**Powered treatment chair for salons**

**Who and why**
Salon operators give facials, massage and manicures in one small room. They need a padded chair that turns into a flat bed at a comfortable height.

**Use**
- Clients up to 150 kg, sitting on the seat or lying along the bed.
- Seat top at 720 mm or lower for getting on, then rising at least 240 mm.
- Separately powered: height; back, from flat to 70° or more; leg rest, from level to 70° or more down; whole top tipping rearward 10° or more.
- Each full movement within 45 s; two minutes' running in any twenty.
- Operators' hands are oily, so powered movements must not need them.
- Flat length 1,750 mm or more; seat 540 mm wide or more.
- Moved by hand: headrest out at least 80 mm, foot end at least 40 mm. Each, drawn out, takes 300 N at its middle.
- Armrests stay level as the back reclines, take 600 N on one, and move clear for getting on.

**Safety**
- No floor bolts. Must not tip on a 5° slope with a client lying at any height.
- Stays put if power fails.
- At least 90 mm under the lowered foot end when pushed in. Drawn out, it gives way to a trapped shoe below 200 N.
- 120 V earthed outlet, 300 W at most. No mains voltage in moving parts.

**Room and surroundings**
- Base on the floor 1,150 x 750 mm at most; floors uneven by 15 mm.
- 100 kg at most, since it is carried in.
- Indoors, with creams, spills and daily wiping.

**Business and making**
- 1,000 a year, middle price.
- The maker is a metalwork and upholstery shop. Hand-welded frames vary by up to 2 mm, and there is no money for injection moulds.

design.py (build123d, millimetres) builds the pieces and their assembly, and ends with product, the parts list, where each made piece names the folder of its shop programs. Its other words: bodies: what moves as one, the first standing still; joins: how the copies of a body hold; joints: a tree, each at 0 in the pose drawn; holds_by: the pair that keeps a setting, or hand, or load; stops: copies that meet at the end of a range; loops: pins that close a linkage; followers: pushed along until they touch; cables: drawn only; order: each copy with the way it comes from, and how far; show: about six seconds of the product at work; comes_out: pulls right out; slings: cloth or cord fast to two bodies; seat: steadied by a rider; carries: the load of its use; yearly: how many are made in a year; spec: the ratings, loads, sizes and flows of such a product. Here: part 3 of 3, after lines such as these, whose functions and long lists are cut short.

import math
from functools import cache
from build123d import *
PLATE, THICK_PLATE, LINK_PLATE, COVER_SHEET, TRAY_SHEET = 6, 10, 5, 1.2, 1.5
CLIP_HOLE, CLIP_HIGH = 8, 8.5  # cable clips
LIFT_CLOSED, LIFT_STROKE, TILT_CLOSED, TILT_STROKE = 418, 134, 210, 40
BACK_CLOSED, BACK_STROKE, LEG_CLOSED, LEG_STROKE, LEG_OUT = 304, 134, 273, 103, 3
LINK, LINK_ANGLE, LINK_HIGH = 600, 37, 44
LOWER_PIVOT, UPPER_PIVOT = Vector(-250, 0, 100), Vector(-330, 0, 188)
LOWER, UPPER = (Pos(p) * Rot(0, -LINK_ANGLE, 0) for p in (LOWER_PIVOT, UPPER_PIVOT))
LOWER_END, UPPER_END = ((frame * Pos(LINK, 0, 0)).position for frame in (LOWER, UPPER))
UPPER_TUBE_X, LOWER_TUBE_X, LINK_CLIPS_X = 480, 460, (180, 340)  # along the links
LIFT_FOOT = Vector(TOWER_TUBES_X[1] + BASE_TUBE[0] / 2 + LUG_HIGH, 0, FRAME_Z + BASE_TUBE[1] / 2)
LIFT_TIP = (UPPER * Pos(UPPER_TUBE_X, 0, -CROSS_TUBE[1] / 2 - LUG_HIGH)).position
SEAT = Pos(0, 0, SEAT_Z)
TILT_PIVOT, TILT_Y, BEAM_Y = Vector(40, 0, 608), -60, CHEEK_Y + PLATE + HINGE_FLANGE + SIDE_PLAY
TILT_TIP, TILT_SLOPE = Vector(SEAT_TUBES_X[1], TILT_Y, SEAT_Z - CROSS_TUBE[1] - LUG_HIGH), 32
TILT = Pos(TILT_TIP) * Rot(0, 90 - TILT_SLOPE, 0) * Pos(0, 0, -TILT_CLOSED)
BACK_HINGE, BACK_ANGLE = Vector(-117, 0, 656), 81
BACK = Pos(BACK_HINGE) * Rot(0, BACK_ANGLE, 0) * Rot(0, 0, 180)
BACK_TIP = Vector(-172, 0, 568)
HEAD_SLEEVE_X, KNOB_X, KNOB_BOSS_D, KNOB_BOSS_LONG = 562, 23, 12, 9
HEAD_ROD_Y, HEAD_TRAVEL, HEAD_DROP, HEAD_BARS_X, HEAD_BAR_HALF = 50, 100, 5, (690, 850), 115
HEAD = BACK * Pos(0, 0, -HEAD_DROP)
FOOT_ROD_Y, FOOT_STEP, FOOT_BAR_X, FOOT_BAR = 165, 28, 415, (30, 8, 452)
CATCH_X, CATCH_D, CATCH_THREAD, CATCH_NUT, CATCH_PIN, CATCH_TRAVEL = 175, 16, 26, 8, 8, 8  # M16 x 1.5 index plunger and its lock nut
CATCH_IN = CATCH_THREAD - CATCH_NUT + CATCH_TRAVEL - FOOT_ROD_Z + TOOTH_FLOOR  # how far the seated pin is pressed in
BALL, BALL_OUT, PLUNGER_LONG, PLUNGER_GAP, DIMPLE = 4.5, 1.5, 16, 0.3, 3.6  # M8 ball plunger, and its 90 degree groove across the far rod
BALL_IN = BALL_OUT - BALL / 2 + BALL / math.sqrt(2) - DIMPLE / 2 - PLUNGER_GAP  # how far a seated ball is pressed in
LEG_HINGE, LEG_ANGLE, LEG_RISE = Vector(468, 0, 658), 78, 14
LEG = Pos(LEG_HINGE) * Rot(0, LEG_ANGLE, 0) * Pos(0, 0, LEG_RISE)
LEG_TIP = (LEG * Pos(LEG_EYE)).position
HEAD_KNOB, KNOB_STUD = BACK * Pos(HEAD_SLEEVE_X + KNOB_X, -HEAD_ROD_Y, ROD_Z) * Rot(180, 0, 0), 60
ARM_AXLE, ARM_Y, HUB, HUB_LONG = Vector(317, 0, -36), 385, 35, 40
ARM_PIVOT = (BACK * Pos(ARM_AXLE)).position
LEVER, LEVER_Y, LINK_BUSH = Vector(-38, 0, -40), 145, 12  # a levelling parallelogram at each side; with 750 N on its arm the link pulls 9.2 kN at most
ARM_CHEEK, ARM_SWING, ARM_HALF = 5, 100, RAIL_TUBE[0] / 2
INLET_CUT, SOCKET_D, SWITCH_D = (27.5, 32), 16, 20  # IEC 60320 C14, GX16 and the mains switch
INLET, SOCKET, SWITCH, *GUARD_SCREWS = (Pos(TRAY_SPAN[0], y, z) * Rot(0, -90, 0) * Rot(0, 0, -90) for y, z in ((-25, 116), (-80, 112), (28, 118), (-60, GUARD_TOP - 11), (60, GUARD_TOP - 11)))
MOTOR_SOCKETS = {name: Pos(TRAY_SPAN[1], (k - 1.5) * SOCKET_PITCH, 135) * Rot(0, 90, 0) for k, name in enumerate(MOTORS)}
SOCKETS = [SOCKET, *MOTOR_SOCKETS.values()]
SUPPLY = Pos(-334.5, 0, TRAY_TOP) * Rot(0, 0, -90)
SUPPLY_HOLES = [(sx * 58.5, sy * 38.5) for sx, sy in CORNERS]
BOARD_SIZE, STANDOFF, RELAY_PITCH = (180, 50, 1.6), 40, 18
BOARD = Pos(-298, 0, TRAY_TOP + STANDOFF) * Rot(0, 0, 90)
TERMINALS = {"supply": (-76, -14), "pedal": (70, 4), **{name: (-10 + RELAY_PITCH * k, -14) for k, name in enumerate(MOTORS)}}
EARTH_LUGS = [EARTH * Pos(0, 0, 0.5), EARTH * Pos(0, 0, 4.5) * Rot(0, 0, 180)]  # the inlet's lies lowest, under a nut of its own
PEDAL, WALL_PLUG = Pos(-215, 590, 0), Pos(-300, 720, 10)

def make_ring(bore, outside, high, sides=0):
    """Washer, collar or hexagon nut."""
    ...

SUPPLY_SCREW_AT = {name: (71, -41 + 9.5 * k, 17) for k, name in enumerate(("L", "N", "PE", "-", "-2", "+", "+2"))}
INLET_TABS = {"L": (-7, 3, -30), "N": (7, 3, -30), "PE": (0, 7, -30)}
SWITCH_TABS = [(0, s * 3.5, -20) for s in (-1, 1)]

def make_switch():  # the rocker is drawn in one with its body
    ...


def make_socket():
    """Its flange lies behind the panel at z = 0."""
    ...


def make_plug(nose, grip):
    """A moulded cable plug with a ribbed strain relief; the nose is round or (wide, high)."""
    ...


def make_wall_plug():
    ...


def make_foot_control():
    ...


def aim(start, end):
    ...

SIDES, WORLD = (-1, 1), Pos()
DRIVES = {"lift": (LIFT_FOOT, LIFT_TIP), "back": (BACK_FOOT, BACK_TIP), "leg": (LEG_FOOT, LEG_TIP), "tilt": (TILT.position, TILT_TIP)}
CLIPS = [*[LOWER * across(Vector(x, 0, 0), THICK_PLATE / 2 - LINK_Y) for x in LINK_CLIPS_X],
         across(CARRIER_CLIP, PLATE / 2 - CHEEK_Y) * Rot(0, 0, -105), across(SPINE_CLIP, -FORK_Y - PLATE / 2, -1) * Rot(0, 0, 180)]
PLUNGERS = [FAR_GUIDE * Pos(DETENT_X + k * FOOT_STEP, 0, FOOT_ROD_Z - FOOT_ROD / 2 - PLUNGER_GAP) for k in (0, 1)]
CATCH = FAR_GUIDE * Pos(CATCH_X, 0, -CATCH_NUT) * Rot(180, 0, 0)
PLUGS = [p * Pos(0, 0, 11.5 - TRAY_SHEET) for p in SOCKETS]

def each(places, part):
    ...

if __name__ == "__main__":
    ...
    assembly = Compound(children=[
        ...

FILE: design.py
        INLET * Pos(0, 5, 3) * make_plug((24.2, 16.2), 24),  # Mains plug
        WALL_PLUG * make_wall_plug(),  # Wall plug
        SWITCH * make_switch(),  # Mains switch
        SOCKET * Pos(0, 0, -TRAY_SHEET) * make_socket(),  # Pedal socket
        *each([p * Pos(0, 0, -TRAY_SHEET) for p in SOCKETS[1:]], make_socket()),  # Motor socket
        *each(SOCKETS, make_ring(SOCKET_D, 18, 2, 6)),  # Socket nut
        PLUGS[0] * make_plug(12.9, 18),  # Pedal plug
        *each(PLUGS[1:], make_plug(12.9, 18)),  # Motor plug
        PEDAL * make_foot_control(),  # Foot control
    ])

# ---------------------------------------------------------------- the product
def n(text):
    """"Lug 1-2, Flap" gives Lug-1, Lug-2 and Flap-1."""
    names = []
    for item in text.split(", "):
        name, _, numbers = item.rpartition(" ") if item[-1].isdigit() else (item, "", "1")
        names += [f"{name}-{k}" for k in range(int(numbers.split("-")[0]), int(numbers.split("-")[-1]) + 1)]
    return names


def made(names, material, finish):
    return {name: {"folder": name.lower().replace(" ", "_"), "material": material, "finish": finish} for name in names.split(", ")}


def bought(what, material, finish, grams, **more):
    return {"bought": what, "material": material, "finish": finish, "grams": grams, **more}


def thread(male, d, pitch, z0, z1, x=0, y=0):
    return {"male": male, "d": d, "pitch": pitch, "from": [x, y, z0], "to": [x, y, z1]}


def join(kind, these, those):
    """Deals these copies out evenly among those."""
    these, those = n(these), n(those)
    return [[a, those[k * len(those) // len(these)], kind] for k, a in enumerate(these)]


def way(frame, x, y, z):
    return (frame * Pos(x, y, z)).position - frame.position


def put(text, *moves):
    step = {"put": [text] if text[0] == "@" else n(text)}
    if len(moves) == 1:
        return {**step, "from": Vector(moves[0]).normalized(), "travel": Vector(moves[0]).length}
    return {**step, "path": moves} if moves else step


def hinge(name, on, at):
    return {"name": name + " pivot", "type": "hinge", "on": on, "moves": name, "at": at, "axis": [0, 1, 0]}


def drive(name, on, closed, stroke):
    """An actuator swings on its rear pin; its worm holds the rod, and its end switches end the range."""
    foot, tip = DRIVES[name]
    out, unit = round((tip - foot).length - closed, 2), name.title() + " actuator"
    return [hinge(name + " actuator", on, foot),
            {"name": name, "type": "slide", "on": name + " actuator", "moves": name + " rod", "at": tip, "axis": (tip - foot).normalized(), "range": [-out, stroke - out], "holds_by": n(f"{unit}, {unit} rod")}]


def slide(name, on, frame, span, holds_by, **more):
    return {"name": name, "type": "slide", "on": on, "moves": name, "at": frame.position, "axis": way(frame, 1, 0, 0), "range": span, "holds_by": n(holds_by), **more}


def cushion(name, nuts, frame, k=1, *more):
    return {"group": f"{name} cushion {k}", "steps": [put(f"{name} board {k}"), put(f"Tee nut {nuts}", way(frame, 0, 0, 30)), put(f"{name} foam {k}", way(frame, 0, 0, 30)), put(f"{name} cover {k}", way(frame, 0, 0, 120)), *more]}


def screw_on(frame, washers, screws):
    return [put(f"Washer {washers}", way(frame, 0, 0, -130)), put(screws, way(frame, 0, 0, -170))]


def pin_in(pin, side, pull, *away):
    """The pin is pushed in from one side, and its clip goes on across the other end."""
    kind, _, k = pin.split()
    clip = f"Eye clip {k}" if kind == "Eye" else f"Hinge clip {int(k) + dict(Hinge=0, Long=3, Link=5)[kind]}"
    return [put(pin, (0, side * pull, 0), *away), put(clip, (-20, 0, 0), *away)]


def cable(d, finish, *points):
    return {"d": d, "finish": finish, "through": [[body, (frame * Pos(*p)).position, way(frame, *direction)] for body, frame, p, direction in points]}


def up_the_link(name, turn):
    """A motor lead from its plug to the carrier; "turn" is its place in the bundle."""
    y, z = 2.9 * math.sin(math.radians(turn)), 2.9 * math.cos(math.radians(turn))
    clipped = [(body, clip, (0, y, CLIP_HIGH + z), (1, 0, 0)) for body, clip in zip(("lower link", "lower link", "carrier"), CLIPS)]
    return [plug(name), ("base", WORLD, (-168 + 2 * y, -95, 160 + 2 * z), (0.3, -1, 0.6)), *clipped[:2], *[("lower link", LOWER, (x, z - 110, drop - y), (1, 0, 0)) for x, drop in ((LOWER_TUBE_X, -30), (LINK - 55, -14))], clipped[2]]


WHITE, GREEN, STEEL, STRONG = "white paint", "#8e9998 fabric", "mild steel S235", "structural steel S355"
UP, DOWN, LEFT, RIGHT, NEAR, FAR = Vector(0, 0, 1), Vector(0, 0, -1), Vector(-1, 0, 0), Vector(1, 0, 0), Vector(0, -1, 0), Vector(0, 1, 0)
UNITS = {"Lift": (8000, 3.5, LIFT_STROKE, 1570, 730), "Back": (8000, 3.5, BACK_STROKE, 1390, 540), "Leg": (8000, 3.5, LEG_STROKE, 1340, 480), "Tilt": (8000, 3.5, TILT_STROKE, 1260, 370)}  # N, mm/s, mm, grams of body and rod
LEG_UP = LEG_STROKE - LEG_OUT
BUSH_METAL = "mild steel strip with sintered bronze and PTFE lining"
TEE_NUTS = {"Seat": "1-4", "Back": "5-8", "Head": "9-12", "Leg": "13-16", "Foot": "17-18"}
SECTION = lambda name: f"{name} board, {name} foam, {name} cover, Tee nut {TEE_NUTS[name]}"
terminal = lambda name, heading, dx=0: ("base", BOARD, (TERMINALS[name][0] + dx, TERMINALS[name][1], BOARD_SIZE[2] + 5), (0, 0, heading))
supply = lambda name, heading: ("base", SUPPLY, SUPPLY_SCREW_AT[name], (0, 0, heading))
plug = lambda name: ("base", MOTOR_SOCKETS[name], (0, 0, 76), (0, 0, 1))
ARM = lambda k, name: (f"Arm tube {k}, Arm cheek {2 * k - 1}-{2 * k}, Arm stop {2 * k - 1}-{2 * k}, Rail liner {2 * k + 9}-{2 * k + 10}, {name} arm shell, Arm board {k}, Arm foam {k}, Arm cover {k}, "
                       f"Tee nut {2 * k + 17}-{2 * k + 18}, Washer {2 * k + 9}-{2 * k + 10}, Cushion screw {2 * k + 9}-{2 * k + 10}")

product = {
    "name": "Electric treatment chair",
    "yearly": 1000,
    "pieces": {
        **made("Base rail, Tower tube, Outrigger, Tower plate, Lug, Link rail, Link tube, Carrier plate, Carrier tube, Seat rail, Rear tube, Seat tube, Seat beam, Spine, Back bracket, "
               "Leg bracket, Link bracket, Back rail, Back tube, Head guide tube, Back ear, Back lug, Arm bearing, Leg rail, Leg tube, Foot guide tube, Leg ear, Leg lug, Arm hub, Arm tube, Arm cheek, Arm stop, Arm lever", STRONG, WHITE),
        **made("Arm link, Arm dog", STRONG, "zinc steel"),
        **made("Base plate, Cover post, Lower boss, Upper boss, Guide sleeve, Sleeve stand, Bush stand, Clip stop, Stop post, Knob boss, Arm spacer, Rail liner, Leg liner", STEEL, WHITE),
        **made("Upper cover, Lower cover", "steel DC01", WHITE),
        **made("Lift shaft", "steel C45", "zinc steel"),
        **made("Arm shaft", "alloy steel 42CrMo4", "zinc steel"),  # bought quenched and tempered
        **made("Head rod, Foot rod", STRONG, "chrome"),
        **made("Guide rod", "hardened shaft steel", "chrome"),  # sold induction-hardened to 60 HRC
        **made("Float sleeve", "acetal (POM)", "white plastic"),
        **made("Head bar, Head liner, Foot bar, Foot post, Foot collar", STEEL, "chrome"),
        **made("Wire loop", "stainless steel 304", "stainless steel"),  # hard-drawn; masked while the seat frame is coated
        **made("Power tray", "galvanised steel DX51D", "zinc steel"),
        **made("Mains guard", "aluminium 5052-H32", "aluminium"),
        **made("Rear cover, Front cover, Seat tray, Back shell, Head shell, Leg shell, Foot shell, Near arm shell, Far arm shell", "ABS", "white plastic"),
        **made("Seat board, Back board, Head board, Leg board, Foot board, Arm board", "plywood", "plywood"),
        **made("Seat foam, Back foam, Head foam, Leg foam, Foot foam, Arm foam, Pillow foam", "foam", "foam"),
        **made("Seat cover, Back cover, Head cover, Leg cover, Foot cover, Arm cover, Pillow cover, Pillow strap, Flap", "fabric", GREEN),
        **made("Relay board", "FR4", "green plastic"),
        **{f"{name} actuator{part}": bought(f"electric linear actuator 24 V 4 A, {newtons} N, {speed} mm/s, stroke {stroke}, with safety nut", *look, grams)
           for name, (newtons, speed, stroke, *masses) in UNITS.items() for part, look, grams in zip(("", " rod"), (("aluminium and zinc", "light grey paint"), ("stainless steel", "chrome")), masses)},
        "Levelling foot": bought("levelling foot, fixed base M10 x 30, base 30, 150 kg, with nylon locking patch", "zinc steel", "black plastic", 26, threads=[thread(True, 10, 1.5, 0, 30)]),
        "Lift bush": bought("flanged composite bush 20 x 23 x 11.5, 28 kN", BUSH_METAL, "tinned", 12),
        "Arm bush": bought("flanged composite bush 25 x 28 x 11.5, 35 kN", BUSH_METAL, "tinned", 14.7),
        "Hinge bush": bought("flanged composite bush 12 x 14 x 7, 10 kN", BUSH_METAL, "tinned", 3.4),
        "Link bush": bought("flanged composite bush 12 x 14 x 12, 18.5 kN", BUSH_METAL, "tinned", 4.9),
        "Slide bush": bought("flanged plain bush 15 x 17 x 17, flange 23, plastic", "filled pa6", "grey plastic", 1.5),
        "Plunger": bought("ball plunger M8 x 16, slot, steel, 15 to 30 N", "mild steel", "blackened steel", 4.8, threads=[thread(True, 8, 1.25, -PLUNGER_LONG, 0)]),
        "Plunger ball": bought("ball plunger M8 x 16, slot, steel, 15 to 30 N", "hardened steel", "hardened steel", 0.4),
        "Ball bush": bought("housed linear ball bush 16, block 50 x 44 x 38.5, 774 N", "aluminium", "aluminium", 200),
        "Catch": bought("index plunger M16x1.5, pin 8, travel 8, no rest position", "zinc steel", "zinc steel", 35, threads=[thread(True, CATCH_D, 1.5, -1, -CATCH_THREAD)]),
        "Catch pin": bought("index plunger M16x1.5, pin 8, travel 8, no rest position", "steel pin, blackened, with a pa6 knob", "black", 35),  # sprung with 10 to 30 N; bears 800 N
        "Post pin": bought("slotted spring pin 5 x 24, heavy duty, ISO 8752", "spring steel", "blackened steel", 2.2),
        "Drip strip": bought("self-adhesive EPDM strip 10 x 10", "rubber EPDM", "black rubber", 30),
        **{name: bought(f"self-adhesive hook-and-loop tape, {size}, both halves", "fabric", GREEN, grams) for name, size, grams in (("Pillow tape", "50 x 140", 6), ("Flap tape", "25 x 440", 9))},
        "Dog pin": bought("slotted spring pin 10 x 40, heavy duty, ISO 8752, 70 kN", "spring steel", "blackened steel", 15),
        "Circlip": bought("retaining ring for a 20 mm shaft, DIN 471", "spring steel", "blackened steel", 1.3),
        "Spring pin": bought("slotted spring pin 8 x 35, heavy duty, ISO 8752", "spring steel", "blackened steel", 7.8),
        "Lock washer": bought("serrated lock washer DIN 6798 A 4.3", "spring steel", "zinc steel", 0.2),
        "Earth lug": bought("crimped ring terminal M4, 1.5 mm2", "copper, tinned", "tinned", 0.6),
        **{name: bought(f"grooved clevis pin {size}, hardened, ground and zinc-plated", "alloy steel 42CrMo4", "zinc steel", grams)
           for name, size, grams in (("Hinge pin", "12 x 18", 23), ("Long pin", "12 x 22", 26), ("Link pin", "12 x 26", 30), ("Eye pin", "10 x 45", 34))},
        **{name: bought(f"pan head screw M5 x {long} with white snap-on cap", "steel", "white plastic", grams, threads=[thread(True, 5, 0.8, 0, -long)])
           for name, long, grams in (("Capped screw", 10, 3), ("Rail screw", 16, 4))},
        "Rivet nut": bought("blind rivet nut M5, flat head, sheet 0.5-3, steel", "zinc steel", "zinc steel", 2, threads=[thread(False, 5, 0.8, -6.5, -12)]),
        "Star knob": bought("star knob 32, M6x60 stud, DIN 6336", "pa6 on a steel stud", "white plastic", 22, threads=[thread(True, 6, 1, 0, -KNOB_STUD)]),
        "Tee nut": bought("tee nut M6 x 9, four prongs, steel", "mild steel", "zinc steel", 3.8, threads=[thread(False, 6, 1, -7.7, 1.3)]),  # drawn without the prongs
        "Standoff": bought("hexagon standoff M3 x 40, female-female, 5.5 across flats, brass", "brass", "brass", 8.2, threads=[thread(False, 3, 0.5, 0, 8), thread(False, 3, 0.5, STANDOFF, STANDOFF - 8)]),
        **{name: bought(f"push-mount cable tie 4.8 wide, for a hole of 8 in a plate of {thick}", "pa6", "black plastic", 1.5) for name, thick in (("Link clip", THICK_PLATE), ("Cable clip", PLATE))},
        "Power supply": bought("enclosed power supply 24 V 150 W, 6.5 A, with overload cut-out, 159 x 97 x 30", "aluminium", "aluminium", 480, threads=[thread(False, 3, 0.5, 0, 2, x, y) for x, y in SUPPLY_HOLES]),
        "Mains inlet": bought("IEC appliance inlet C14, 10 A, with fuse T 4 A, snap-in, 1.5 mm panel", "pa6", "black plastic", 17),
        "Mains plug": bought("IEC C13 connector of the earthed mains cord, 10 A", "pvc", "white plastic", 35),
        "Wall plug": bought("NEMA 5-15 plug of the earthed mains cord", "pvc", "white plastic", 35),
        "Mains switch": bought("round rocker switch, hole 20, on-off, 6 A 250 V", "pa6", "black plastic", 5.7),
        **{name: bought(f"GX aviation connector, 16 mm panel socket, {pins}", "zinc alloy", "nickel", 12, threads=[thread(True, SOCKET_D, 1, 0, 11.5)])
           for name, pins in (("Pedal socket", "9 pins"), ("Motor socket", "2 pins, 7 A"))},
        "Motor plug": bought("GX16 cable plug, 2 pins, 7 A, moulded on the actuator's lead", "pvc", "grey plastic", 20),
        "Socket nut": bought("panel nut M16 x 1", "brass", "nickel", 1.4, threads=[thread(False, SOCKET_D, 1, 0, 2)]),
        "Pedal plug": bought("GX16 cable plug, 9 pins, moulded", "pvc", "white plastic", 20),
        "Foot control": bought("foot switch with eight momentary buttons, 24 V, IPX6", "ABS", "light grey plastic", 600),  # a motor runs only while its button is held
        **{name: {"bought": size} for name, size in {
            "Rod clip": "DIN6799 12", "Hinge clip": "DIN6799 9", "Eye clip": "DIN6799 8", "Earth stud": "STUD M4x12", "Earth nut": "ISO4032 M4", "Washer": "ISO7089 M6",
            "Cushion screw": "ISO7380 M6x35", "Head screw": "ISO7380 M6x45", "Leg screw": "ISO7380 M6x55", "Foot screw": "ISO7380 M6x25", "Tray screw": "ISO7380 M5x16", "Guard screw": "ISO7380 M4x6",
            "Guide screw": "ISO7380 M4x40", "Guide washer": "ISO7089 M4", "Catch nut": "ISO4035 M16x1.5",
            "Clinch nut": "CLINCH M4", "Supply screw": "ISO7045 M3x4", "Supply washer": "ISO7089 M3", "Board screw": "ISO7045 M3x6"}.items()}},
    "bodies": {
        "base": n("Base rail 1-2"),
        "lower link": n("Link rail 1-2, Link tube 1, Lower boss 1-4, Lift bush 1-4, Lower cover, Capped screw 5-8, Link clip 1-2"),
        "upper link": n("Link rail 3-4, Link tube 2, Upper boss 1-4, Lift bush 5-8, Lug 3-4, Upper cover, Drip strip, Capped screw 9-12, Eye pin 2, Eye clip 2"),
        "carrier": n("Carrier plate 1-2, Carrier tube, Lug 5-6, Lift shaft 2, Lift shaft 4, Circlip 3-4, Circlip 7-8, Hinge pin 1-2, Hinge clip 1-2, Eye pin 7, Eye clip 7, Cable clip 1"),
        "seat": n("Seat rail 1-2, Rear tube, Seat tube, Rail liner 1-4, Seat beam 1-2, Spine 1-2, Back bracket 1-2, Leg bracket 1-2, Link bracket 1-2, Wire loop, Lug 7-8, Seat tray, Hinge bush 1-2, Link bush 1-2, "
                  "Hinge pin 3, Long pin 1-2, Link pin 1, Hinge clip 3-6, Eye pin 4-5, Eye clip 4-5, Eye pin 8, Eye clip 8, Cable clip 2, Washer 1-4, Cushion screw 1-4, Flap, " + SECTION("Seat")),
        "backrest": n("Back rail 1-2, Rail liner 5-8, Back tube, Head guide tube, Back ear 1-2, Back lug 1-2, Arm bearing 1-2, Arm bush 1-2, Guide sleeve 1-2, Slide bush 1-4, Knob boss, Back shell, Hinge bush 5-6, "
                      "Eye pin 3, Eye clip 3, Washer 5-8, Cushion screw 5-8, " + SECTION("Back")),
        "leg section": n("Leg rail 1-2, Rail liner 9-10, Leg tube, Leg liner 1-2, Foot guide tube, Leg ear 1-2, Leg lug 1-2, Sleeve stand, Stop post 1-2, Plunger 1-2, Leg shell, "
                         "Bush stand, Clip stop, Ball bush 1-2, Float sleeve 1-2, Guide washer 1-4, Guide screw 1-12, Catch, Catch nut, "
                         "Hinge bush 3-4, Eye pin 6, Eye clip 6, Washer 9-10, Washer 19-20, Cushion screw 9-10, Leg screw 1-2, Flap tape, " + SECTION("Leg")),
        "head": n("Head rod 1-2, Head bar 1-2, Head liner 1-4, Rod clip 1-2, Head shell, Washer 15-18, Head screw 1-4, Pillow foam, Pillow cover, Pillow strap, Pillow tape, " + SECTION("Head")),
        "foot": n("Guide rod, Foot rod, Foot bar, Foot post 1-2, Post pin 1-2, Rod clip 3, Foot collar 1-2, Foot shell, Washer 21-22, Foot screw 1-2, " + SECTION("Foot")),
        "arms": n("Arm shaft, Arm spacer 1-2, Arm hub 1-2, Spring pin 1-4, Arm lever 1-2, Link bush 3-4, Arm dog 1-2, Dog pin 1-2"), "near arm": n(ARM(1, "Near")), "far arm": n(ARM(2, "Far")),
        "near link": n("Arm link 1-2, Link pin 2, Link pin 4, Hinge clip 7, Hinge clip 9"), "far link": n("Arm link 3-4, Link pin 3, Link pin 5, Hinge clip 8, Hinge clip 10"),
        "head knob": n("Star knob"), "detent 1": n("Plunger ball 1"), "detent 2": n("Plunger ball 2"), "catch": n("Catch pin"),
        **{f"{name.lower()} {body}": n(f"{name} {part}") for name in UNITS for body, part in (("actuator", "actuator"), ("rod", "actuator rod"))}},
    "joins": [  # welds are MIG fillets; the liners are tacked and dressed flush
        *[j for k in (1, 2) for j in join("weld", "Tower tube 1-2, Base plate", f"Base rail {k}") + join("weld", "Tower plate 1-2", f"Tower tube {k}") + join("weld", "Seat rail 1-2, Seat beam 1-2", ("Rear tube", "Seat tube")[k - 1])
          + join("weld", "Back tube, Head guide tube", f"Back rail {k}") + join("weld", "Leg tube, Foot guide tube", f"Leg rail {k}") + join("weld", f"Head rod 1-2, Head liner {k}, Head liner {k + 2}", f"Head bar {k}")],
        *join("weld", "Outrigger 1, Outrigger 3, Outrigger 2, Outrigger 4", "Base rail 1-2"), *join("weld", "Cover post 1-4", "Outrigger 1-4"),
        *join("weld", "Lug 1-8", "Tower tube 2, Link tube 2, Carrier tube, Seat tube"), *join("weld", "Link rail 1-4", "Link tube 1-2"), *join("weld", "Lower boss 1-4, Upper boss 1-4", "Link rail 1-4"),
        *join("weld", "Carrier plate 1-2", "Carrier tube"), *join("weld", "Spine 1-2, Back bracket 1-2, Link bracket 1-2", "Rear tube"), *join("weld", "Leg bracket 1-2", "Seat tube"), *join("weld", "Wire loop", "Seat rail 1"),
        *join("weld", "Back ear 1-2", "Back rail 1-2"), *join("weld", "Back lug 1-2, Arm bearing 1-2", "Back tube"), *join("weld", "Guide sleeve 1-2", "Head guide tube"), *join("weld", "Knob boss", "Guide sleeve 1"),
        *join("weld", "Leg ear 1-2, Rail liner 9-10", "Leg rail 1-2, Leg rail 1-2"), *join("weld", "Leg lug 1-2, Leg liner 1-2, Stop post 1-2", "Leg tube"), *join("weld", "Bush stand, Sleeve stand", "Foot guide tube"),
        *join("weld", "Clip stop", "Bush stand"), *join("weld", "Foot post 1-2", "Foot bar"),
        *join("weld", "Rail liner 1-8, Rail liner 11-14", "Seat rail 1-2, Back rail 1-2, Arm tube 1-2"), *join("weld", "Arm hub 1-2", "Arm lever 1-2"), *join("weld", "Arm cheek 1-4", "Arm tube 1-2"),
        *join("weld", "Arm stop 1-4", "Arm cheek 1, Arm cheek 3"), *join("weld", "Arm stop 1-4", "Arm cheek 2, Arm cheek 4"),

        # Spring pins, tee nuts and clinched parts are sold oversize or serrated, and are drawn at the size of their holes
        *join("press", "Lift bush 1-8", "Link rail 1-2, Link rail 1-2, Link rail 3-4, Link rail 3-4"), *join("press", "Arm bush 1-2", "Arm bearing 1-2"), *join("press", "Slide bush 1-4", "Guide sleeve 1-2"),
        *join("press", "Hinge bush 1-6", "Seat beam 1-2, Leg ear 1-2, Back ear 2, Back ear 1"), *join("press", "Link bush 1-4", "Link bracket 1-2, Arm lever 1-2"),
        *join("press", "Spring pin 1-4", "Arm hub 1-2"), *join("press", "Dog pin 1-2", "Arm dog 1-2"), *join("press", "Spring pin 1-4, Dog pin 1-2", "Arm shaft"),
        *join("press", "Post pin 1-2", "Foot post 1-2"), *join("press", "Post pin 1-2", "Guide rod, Foot rod"),
        *join("press", "Earth stud, Clinch nut 1-2", "Power tray"), *join("crimp", "Rivet nut 1-2", "Base rail 1-2"), *join("crimp", "Rivet nut 3-6", "Tower tube 1"),
        *join("snap", "Circlip 1-8", "Lift shaft 1-4"), *join("snap", "Mains inlet, Mains switch", "Power tray"),
        *join("snap", "Link clip 1-2", "Link rail 1"), *join("snap", "Cable clip 1-2", "Carrier plate 1, Spine 1"),
        *join("press", "Mains plug, Pedal plug, Motor plug 1-4", "Mains inlet, Pedal socket, Motor socket 1-4"),  # plugged in by hand, the round ones with a screwed ring
        *[j for name, nuts in {**TEE_NUTS, "Arm": "19-22"}.items() for copies in ["1-2" if name == "Arm" else "1"] for j in [
            *join("press", f"Tee nut {nuts}", f"{name} board {copies}"), *join("glue", f"{name} foam {copies}", f"{name} board {copies}"),
            *join("glue", f"{name} cover {copies}", f"{name} board {copies}")]],  # the covers are stapled to their boards
        *join("glue", "Foot collar 1-2", "Guide rod, Foot rod"), *join("glue", "Drip strip", "Upper cover"), *join("sew", "Seat cover, Pillow cover", "Flap, Pillow strap"),
        *join("glue", "Leg cover, Flap, Head cover, Pillow strap", "Flap tape, Pillow tape")],  # a half of each tape sticks to either side, and the halves peel apart

    "joints": [
        hinge("lower link", "base", LOWER_PIVOT), hinge("upper link", "base", UPPER_PIVOT), hinge("carrier", "lower link", LOWER_END), hinge("seat", "carrier", TILT_PIVOT),
        hinge("backrest", "seat", BACK_HINGE), hinge("leg section", "seat", LEG_HINGE), hinge("arms", "backrest", ARM_PIVOT),
        *[joint for name, side in (("near", NEAR), ("far", FAR)) for joint in (
            hinge(f"{name} link", "seat", BACK_HINGE + LEVER + side * LEVER_Y), {**hinge(f"{name} arm", "arms", ARM_PIVOT + side * ARM_Y), "range": [-ARM_SWING, 0], "holds_by": "hand"})],
        *drive("lift", "base", LIFT_CLOSED, LIFT_STROKE), *drive("back", "backrest", BACK_CLOSED, BACK_STROKE), *drive("leg", "seat", LEG_CLOSED, LEG_STROKE), *drive("tilt", "carrier", TILT_CLOSED, TILT_STROKE),
        {"name": "head knob", "type": "screw", "on": "backrest", "moves": "head knob", "at": HEAD_KNOB.position, "axis": way(HEAD_KNOB, 0, 0, 1), "pitch": 1, "range": [0, (KNOB_BOSS_LONG + 2) * 360], "comes_out": True},
        slide("head", "backrest", BACK, [0, HEAD_TRAVEL], "Star knob, Head rod 1", after={"head knob": 360}),
        slide("foot", "leg section", LEG, [-FOOT_STEP, FOOT_STEP], "Catch pin, Foot rod", after={"catch": CATCH_TRAVEL - CATCH_IN}),
        {"name": "catch", "type": "slide", "on": "leg section", "moves": "catch", "at": CATCH.position, "axis": way(CATCH, 0, 0, 1), "range": [0, CATCH_TRAVEL - CATCH_IN]},
        *[{"name": f"detent {k}", "type": "slide", "on": "leg section", "moves": f"detent {k}", "at": p.position, "axis": way(p, 0, 0, -1), "range": [-BALL_IN, BALL_OUT - BALL_IN]} for k, p in enumerate(PLUNGERS, 1)]],
    "followers": [{"joint": f"detent {k}", "between": n(f"Plunger ball {k}, Foot rod"), "toward": -1} for k in (1, 2)],
    "loops": [{"between": bodies, "at": at, "axis": [0, 1, 0]} for *bodies, at in (
        ("upper link", "carrier", UPPER_END), ("near link", "arms", ARM_PIVOT + LEVER + NEAR * LEVER_Y), ("far link", "arms", ARM_PIVOT + LEVER + FAR * LEVER_Y), ("lift rod", "upper link", LIFT_TIP),
        ("back rod", "seat", BACK_TIP), ("leg rod", "leg section", LEG_TIP), ("tilt rod", "seat", TILT_TIP))],
    "stops": [{"joint": joint, "at": at, "between": n(pair)} for joint, at, pair in (
        ("head", 0, "Head rod 1, Back tube"), ("head", HEAD_TRAVEL, "Rod clip 1, Slide bush 1"), ("foot", -FOOT_STEP, "Guide rod, Stop post 1"), ("foot", FOOT_STEP, "Rod clip 3, Clip stop"),
        ("near arm pivot", 0, "Arm stop 1, Arm dog 1"), ("near arm pivot", -ARM_SWING, "Arm stop 2, Arm dog 1"), ("far arm pivot", 0, "Arm stop 3, Arm dog 2"), ("far arm pivot", -ARM_SWING, "Arm stop 4, Arm dog 2"))],
    "slings": [["Flap-1", "seat", "leg section"]],
    "cables": [
        cable(7, "white plastic", ("base", INLET, (0, 5, 69), (0, 0, 1)), ("base", WORLD, (-470, 300, 68), (0.1, 1, -0.2)), ("base", WORLD, (-430, 470, 4), (0.2, 1, 0)), ("base", WALL_PLUG, (-18, 0, 0), (1, 0, 0))),
        cable(6, "white plastic", ("base", SOCKET, (0, 0, 76), (0, 0, 1)), ("base", WORLD, (-455, 305, 68), (0.1, 1, -0.2)), ("base", WORLD, (-410, 470, 3), (0.2, 1, 0)), ("base", PEDAL, (-125, 0, 10), (1, 0, 0))),
        cable(2.5, "brown plastic", ("base", INLET, INLET_TABS["L"], (0, 0, -1)), ("base", WORLD, (-345, 0, 121), (0, 1, 0)), ("base", SWITCH, SWITCH_TABS[1], (0, 0, 1))),
        cable(2.5, "brown plastic", ("base", SWITCH, SWITCH_TABS[0], (0, 0, -1)), ("base", WORLD, (-346, -20, 104), (0, -1, 0)), ("base", WORLD, (-366, -58, 101), (-0.6, -1, 0)), supply("L", -1)),
        cable(2.5, "blue plastic", ("base", INLET, INLET_TABS["N"], (0, 0, -1)), ("base", WORLD, (-348, -52, 110), (-0.3, -1, -0.3)), supply("N", -1)),
        cable(2.5, "green plastic", ("base", INLET, INLET_TABS["PE"], (0, 0, -1)), ("base", WORLD, (-352, -60, 122), (-0.3, -1, -0.3)), ("base", WORLD, (-366, -86, 90), (-0.3, 0, -1)),
              ("base", EARTH_LUGS[0], (-14, 0, 2), (1, 0, 0))),  # the tray's screws earth the base frame
        cable(2.5, "green plastic", ("base", EARTH_LUGS[1], (-14, 0, 2), (-1, 0, 0)), ("base", WORLD, (-338, -85, 92), (-1, 0.2, 0.5)), supply("PE", -1)),
        *[cable(2.5, f"{colour} plastic", supply(name, 1), ("base", WORLD, (-328, -74 + dy, 112), (0.3, 0, 1)), ("base", WORLD, (-300, -76 + dy, 132), (1, 0, 0)), terminal("supply", -1, dy))
          for name, colour, dy in (("+", "red", -2), ("-2", "black", 2))],
        cable(5, "grey plastic", ("base", SOCKET, (0, 0, -13.5), (0, 0, -1)), ("base", WORLD, (-335, -50, 146), (0.3, 1, 0.2)), ("base", WORLD, (-310, 45, 144), (0.2, 1, 0)), terminal("pedal", -1)),  # nine cores
        *[cable(5, "grey plastic", terminal(name, 1), ("base", WORLD, (-293, (TERMINALS[name][0] + p.position.Y) / 2, 130), (0, p.position.Y - TERMINALS[name][0], 3)), ("base", p, (0, 0, -13.5), (0, 0, 1)))
          for name, p in MOTOR_SOCKETS.items()],  # motor leads have two cores
        cable(5, "grey plastic", plug("lift"), ("base", WORLD, (-176, 58, 122), (0, -0.5, -1)), ("lift actuator", aim(*DRIVES["lift"]), (-26, 46, 50), (1, 0, 0))),
        cable(5, "grey plastic", *up_the_link("tilt", 0), ("tilt actuator", TILT, (-46, 0, 18), (0, 0, 1))),
        cable(5, "grey plastic", *up_the_link("back", 120), ("carrier", WORLD, (160, -104, 580), (-1, 0, 0.6)), ("seat", CLIPS[3], (0, 0, CLIP_HIGH), (1, 0, 0)), ("seat", SEAT, (-80, -30, -55), (-1, 0, 0)),
              ("back actuator", aim(*DRIVES["back"]), (0, -46, 155), (0, 0, -1))),
        cable(5, "grey plastic", *up_the_link("leg", 240), ("carrier", WORLD, (160, -97, 574), (-1, 0.6, 0.6)), ("seat", SEAT, (125, 0, -80), (0, 1, 0)), ("leg actuator", aim(*DRIVES["leg"]), (0, 46, 18), (0, 0, 1)))],
    "order": [  # each frame is reamed and coated between its last weld and its first bush or nut, which the steps don't show
        put("Base rail 1"), put("Tower tube 1-2, Base plate", UP * 60), put("Base rail 2", FAR * 40), put("Outrigger 1-4", DOWN * 30), put("Cover post 1-4, Tower plate 1-2, Lug 1-2", UP * 60),
        put("Rivet nut 1-6", UP * 30), put("Levelling foot 1-4", DOWN * 40),
        {"group": "electrics", "steps": [
            put("Power tray"), put("Earth stud", DOWN * 20), put("Clinch nut 1-2", RIGHT * 10, UP * 30), *[put(name, UP * 30) for name in ("Lock washer", "Earth lug 1", "Earth nut 1", "Earth lug 2", "Earth nut 2")],
            put("Power supply", RIGHT * 6, UP * 100), put("Supply washer 1-4", DOWN * 20), put("Supply screw 1-4", DOWN * 20), put("Standoff 1-6", UP * 100), put("Board screw 7-12", DOWN * 20),
            put("Relay board", UP * 70), put("Board screw 1-6", UP * 70), put("Mains inlet, Mains switch", LEFT * 50), put("Pedal socket", RIGHT * 15, UP * 70), put("Motor socket 1-4", LEFT * 15, UP * 50),
            put("Socket nut 1", LEFT * 30), put("Socket nut 2-5", RIGHT * 30), put("Mains guard", UP * 100), put("Guard screw 1-2", LEFT * 20)]},
        put("@electrics", UP * 200), put("Tray screw 1-4", UP * 200),
        {"group": "lower link", "steps": [put("Link tube 1"), put("Link rail 1", NEAR * 30), put("Link rail 2", FAR * 30), put("Lower boss 1-2", NEAR * 30), put("Lower boss 3-4", FAR * 30),
                                          put("Lift bush 1, Lift bush 3, Link clip 1-2", FAR * 30), put("Lift bush 2, Lift bush 4", NEAR * 30)]},
        {"group": "upper link", "steps": [put("Link tube 2"), put("Lug 3-4", way(UPPER, 0, 0, -30)), put("Link rail 3", NEAR * 30), put("Link rail 4", FAR * 30), put("Upper boss 1-2", NEAR * 30), put("Upper boss 3-4", FAR * 30),
                                          put("Lift bush 5, Lift bush 7", FAR * 30), put("Lift bush 6, Lift bush 8", NEAR * 30)]},
        {"group": "carrier", "steps": [put("Carrier tube"), put("Lug 5-6", way(TILT, 0, 0, 30)), put("Carrier plate 1", NEAR * 30), put("Carrier plate 2", FAR * 30), put("Cable clip 1", FAR * 12, DOWN * 10 + RIGHT * 80)]},
        put("@lower link", UP * 200), put("Lift shaft 1", NEAR * 450), put("Lift actuator, Lift actuator rod", way(aim(LIFT_FOOT, LIFT_TIP), 0, 0, 500)), put("Eye pin 1", FAR * 110, RIGHT * 90), put("Eye clip 1", LEFT * 15, NEAR * 50, RIGHT * 100),
        put("@upper link", way(UPPER, 0, 0, 200)), put("Lift shaft 3", NEAR * 450), *pin_in("Eye pin 2", 1, 55, way(UPPER, -50, 0, 0), way(UPPER, 0, 0, 150)),
        put("@carrier", way(UPPER, 200, 0, 0)), put("Lift shaft 2, Lift shaft 4", NEAR * 300),
        put("Circlip 1, Circlip 3, Circlip 5, Circlip 7", NEAR * 150), put("Circlip 2, Circlip 4, Circlip 6, Circlip 8", FAR * 150),
        put("Tilt actuator, Tilt actuator rod", UP * 300), *pin_in("Eye pin 7", 1, 55, UP * 300),
        {"group": "seat frame", "steps": [
            put("Rear tube"), put("Spine 1-2, Link bracket 1-2", DOWN * 80), put("Seat beam 1-2", RIGHT * 30), put("Seat tube", RIGHT * 30), put("Lug 7-8", DOWN * 30),
            put("Back bracket 1-2", LEFT * 30), put("Leg bracket 1-2", RIGHT * 30), put("Seat rail 1", NEAR * 30), put("Seat rail 2", FAR * 30), put("Rail liner 1-4", UP * 30), put("Wire loop", NEAR * 30),
            put("Hinge bush 1, Link bush 2", FAR * 30, DOWN * 60), put("Hinge bush 2, Link bush 1, Cable clip 2", NEAR * 30, DOWN * 60), put("Leg actuator, Leg actuator rod", DOWN * 150), *pin_in("Eye pin 5", 1, 55, DOWN * 100)]},
        put("@seat frame", UP * 250), *pin_in("Hinge pin 1", -1, 30, UP * 150), *pin_in("Hinge pin 2", 1, 30, UP * 150),
        put("Eye pin 8", NEAR * 100, LEFT * 50, UP * 200), put("Eye clip 8", LEFT * 40, UP * 150),
        {"group": "back frame", "steps": [  # the arm bearings are welded on a ground mandrel through both bores
            put("Head guide tube"), put("Guide sleeve 1-2", way(BACK, 150, 0, 0)), put("Knob boss", way(HEAD_KNOB, 0, 0, 30)), put("Back rail 1", FAR * 30), put("Back tube", way(BACK, 0, 0, 60)), put("Back rail 2", NEAR * 30),
            put("Rail liner 5-8", way(BACK, 0, 0, 30)), put("Back lug 1-2, Arm bearing 1-2", way(BACK, 0, 0, -80)), put("Back ear 1", FAR * 30), put("Back ear 2", NEAR * 30), put("Hinge bush 5", FAR * 30), put("Hinge bush 6", NEAR * 30),
            put("Slide bush 1, Slide bush 3", way(BACK, -20, 0, 0), way(BACK, 0, 0, 40)), put("Slide bush 2, Slide bush 4", way(BACK, 30, 0, 0)),
            put("Arm bush 1", NEAR * 12, way(BACK, 0, 0, -80)), put("Arm bush 2", FAR * 12, way(BACK, 0, 0, -80)), put("Back actuator, Back actuator rod", way(BACK, 0, 0, -100)), *pin_in("Eye pin 3", 1, 55, way(BACK, 0, 0, -100))]},
        put("@back frame", way(BACK, 200, 0, -40)), *pin_in("Long pin 2", -1, 30, UP * 20 + LEFT * 100), *pin_in("Link pin 1", 1, 30, UP * 20 + LEFT * 100), *pin_in("Eye pin 4", 1, 55, DOWN * 40 + LEFT * 150),
        # The leads are tied in and plugged before any cover goes on.
        put("Motor plug 1-4", RIGHT * 12, UP * 200, LEFT * 400), put("Lower cover", way(LOWER, 100, 0, -60), RIGHT * 700), put("Upper cover", way(UPPER, 0, 0, 20), LEFT * 800), put("Drip strip", way(UPPER, 0, 0, 50)),
        put("Capped screw 5-6, Capped screw 9-10", NEAR * 100), put("Capped screw 7-8, Capped screw 11-12", FAR * 100),
        put("Front cover", UP * 30, RIGHT * 80 + UP * 50, FAR * 800), put("Rear cover", UP * 70, LEFT * 700), put("Capped screw 1-4, Rail screw 1-2", UP * 40), put("Mains plug, Pedal plug", LEFT * 100), put("Wall plug, Foot control", UP * 30),
        {"group": "leg frame", "steps": [
            put("Foot guide tube"), put("Bush stand, Sleeve stand", way(LEG, 0, 0, 30)), put("Clip stop", way(LEG, 0, 0, 30)), put("Leg rail 1", NEAR * 30), put("Leg tube", way(LEG, 0, 0, 60)), put("Leg rail 2", FAR * 30),
            put("Rail liner 9-10, Leg liner 1-2, Stop post 1-2", way(LEG, 0, 0, 50)), put("Leg lug 1-2", way(LEG, 0, 0, -30)), put("Leg ear 1", NEAR * 30), put("Leg ear 2", FAR * 30), put("Hinge bush 3", FAR * 30), put("Hinge bush 4", NEAR * 30),
            *[put(these, way(LEG, 0, 0, 60)) for these in ("Ball bush 1-2, Float sleeve 1-2", "Guide washer 1-4", "Guide screw 1-12")]]},  # the bushes are tightened with a shaft through both
        put("@leg frame", RIGHT * 200), *pin_in("Hinge pin 3", -1, 30, UP * 100), *pin_in("Long pin 1", 1, 30, UP * 100), put("Eye pin 6", FAR * 55, DOWN * 300), put("Eye clip 6", RIGHT * 15, DOWN * 300),
        *[step for k, side in ((1, NEAR), (2, FAR)) for step in (
            {"group": f"lever {k}", "steps": [put(f"Arm hub {k}"), put(f"Arm lever {k}", side * 30), put(f"Link bush {k + 2}", side * 30)]}, put(f"@lever {k}", LEFT * 150))],
        put("Arm shaft", NEAR * 900), put("Spring pin 1-4", LEFT * 150), put("Arm link 1-4", LEFT * 200), *[step for k in (2, 3, 4, 5) for step in pin_in(f"Link pin {k}", 1 if k % 2 else -1, 30, LEFT * 150)],
        {"group": "head frame", "steps": [put("Head bar 1"), put("Head rod 1-2", way(BACK, -250, 0, 0)), put("Head bar 2", way(BACK, 60, 0, 0)), put("Head liner 1-4", way(BACK, 0, 0, 40))]},
        put("@head frame", way(BACK, 300, 0, 0)), put("Rod clip 1-2", way(BACK, 0, 0, 60)), put("Arm spacer 1", NEAR * 250), put("Arm spacer 2", FAR * 250),
        *[step for k, side in ((1, NEAR), (2, FAR)) for step in (
            {"group": f"arm {k}", "steps": [put(f"Arm tube {k}"), put(f"Rail liner {2 * k + 9}-{2 * k + 10}", DOWN * 30), put(f"Arm cheek {2 * k - 1}", NEAR * 30), put(f"Arm cheek {2 * k}", FAR * 30),
                                           put(f"Arm stop {2 * k - 1}-{2 * k}", side * 60), put(f"Arm dog {k}", (18, 0, 68))]}, put(f"@arm {k}", side * 100), put(f"Dog pin {k}", UP * 100))],
        cushion("Seat", TEE_NUTS["Seat"], SEAT, 1, put("Flap", RIGHT * 60)),  # the flap is sewn into the cover's front seam on the bench
        cushion("Back", TEE_NUTS["Back"], BACK), cushion("Head", TEE_NUTS["Head"], HEAD, 1, put("Pillow tape", way(HEAD, 0, 0, 30))),
        cushion("Leg", TEE_NUTS["Leg"], LEG, 1, put("Flap tape", way(LEG, -30, 0, 0))), cushion("Arm", "19-20", SEAT), cushion("Arm", "21-22", SEAT, 2),
        put("@Back cushion 1", way(BACK, 0, 0, 150)), put("Back shell", way(BACK, 0, 0, -200)), *screw_on(BACK, "5-8", "Cushion screw 5-8"), put("Star knob", way(HEAD_KNOB, 0, 0, 100)),
        put("@Seat cushion 1", (300, 0, 150)), put("Seat tray", DOWN * 375, RIGHT * 200, NEAR * 700), *screw_on(SEAT, "1-4", "Cushion screw 1-4"),
        put("@Head cushion 1", way(HEAD, 0, 0, 100)), put("Head shell", way(HEAD, 0, 0, -100)), *screw_on(HEAD, "15-18", "Head screw 1-4"),
        {"group": "foot board", "steps": [put("Foot board"), put("Tee nut 17-18", way(LEG, 0, 0, 30))]},
        {"group": "foot pad", "steps": [
            put("Foot bar"), put("Foot post 1-2", way(LEG, 0, 0, 30)), put("Guide rod, Foot rod", way(LEG, -50, 0, 0)), put("Post pin 1", NEAR * 40), put("Post pin 2", FAR * 40), put("@foot board", way(LEG, 120, 0, 0)), put("Foot foam", way(LEG, 0, 0, 60)),
            put("Foot cover", way(LEG, -400, 0, 0)), put("Foot collar 1-2", way(LEG, -300, 0, 0)), put("Foot shell", way(LEG, 0, 0, -100)), *screw_on(LEG, "21-22", "Foot screw 1-2")]},
        put("@Leg cushion 1", way(LEG, 0, 0, 100)), put("@foot pad", way(LEG, 250, 0, 0)), put("Rod clip 3", way(LEG, 0, 0, -90)),
        {"group": "catch", "steps": [put("Catch, Catch pin"), put("Catch nut", way(LEG, 0, 0, 40))]}, put("@catch", way(LEG, 0, 0, -70)),
        *[put(f"Plunger {k}, Plunger ball {k}", way(LEG, 0, 0, -70)) for k in (1, 2)], put("Leg shell", way(LEG, 20, 0, -42), way(LEG, 110, 0, -10), NEAR * 700),
        *[put(these, way(LEG, 0, 0, -72), way(LEG, 60, 0, 0), NEAR * 700) for these in ("Washer 9-10, Washer 19-20", "Cushion screw 9-10, Leg screw 1-2")],
        put("@Arm cushion 1", UP * 100), put("@Arm cushion 2", UP * 100), put("Near arm shell, Far arm shell", DOWN * 100), *screw_on(SEAT, "11-14", "Cushion screw 11-14"),
        {"group": "pillow", "steps": [put("Pillow foam"), put("Pillow cover", way(HEAD, 0, 0, 120)), put("Pillow strap", way(HEAD, 0, 0, -30))]},
        put("@pillow", way(HEAD, 100, 0, 60))],
    "show": [{"move": dict(zip(("near arm pivot", "lift", "leg", "back", "tilt"), pose)), "seconds": seconds} for *pose, seconds in (
        (-ARM_SWING, 0, 0, 0, 0, 0.5), (0, 0, 0, 0, 0, 0.5), (0, 80, 0, 0, 0, 1), (0, 80, LEG_UP, 0, 0, 0.8), (0, 80, LEG_UP, -BACK_STROKE, 0, 1), (0, 80, LEG_UP, -BACK_STROKE, 30, 0.5),
        (0, 80, LEG_UP, -BACK_STROKE, 0, 0.5), (0, 80, LEG_UP, 0, 0, 0.6), (0, 80, 0, 0, 0, 0.6), (0, 0, 0, 0, 0, 0.6))],
    "carries": [{"on": ["Seat board-1"], "newtons": 1960}, {"on": n("Arm board 1-2"), "newtons": 1500}],
    "spec": {"volts": 120, "watts": 150, "work": [  # the torque of 175 kg and of the chair's own weight, at the worst place of each stroke; on the back, with 750 N on an arm as well
        {"drive": name, "by": "motor", "out": out, "travel": travel, "newtons": 1000 * torque, "rated": UNITS[name.title()][0]} for name, out, travel, torque in (
            ("lift", "lower link pivot", 35, 1300), ("back", "backrest pivot", 80, 683), ("leg", "leg section pivot", 80, 85), ("tilt", "seat pivot", 11, 410))]},
}
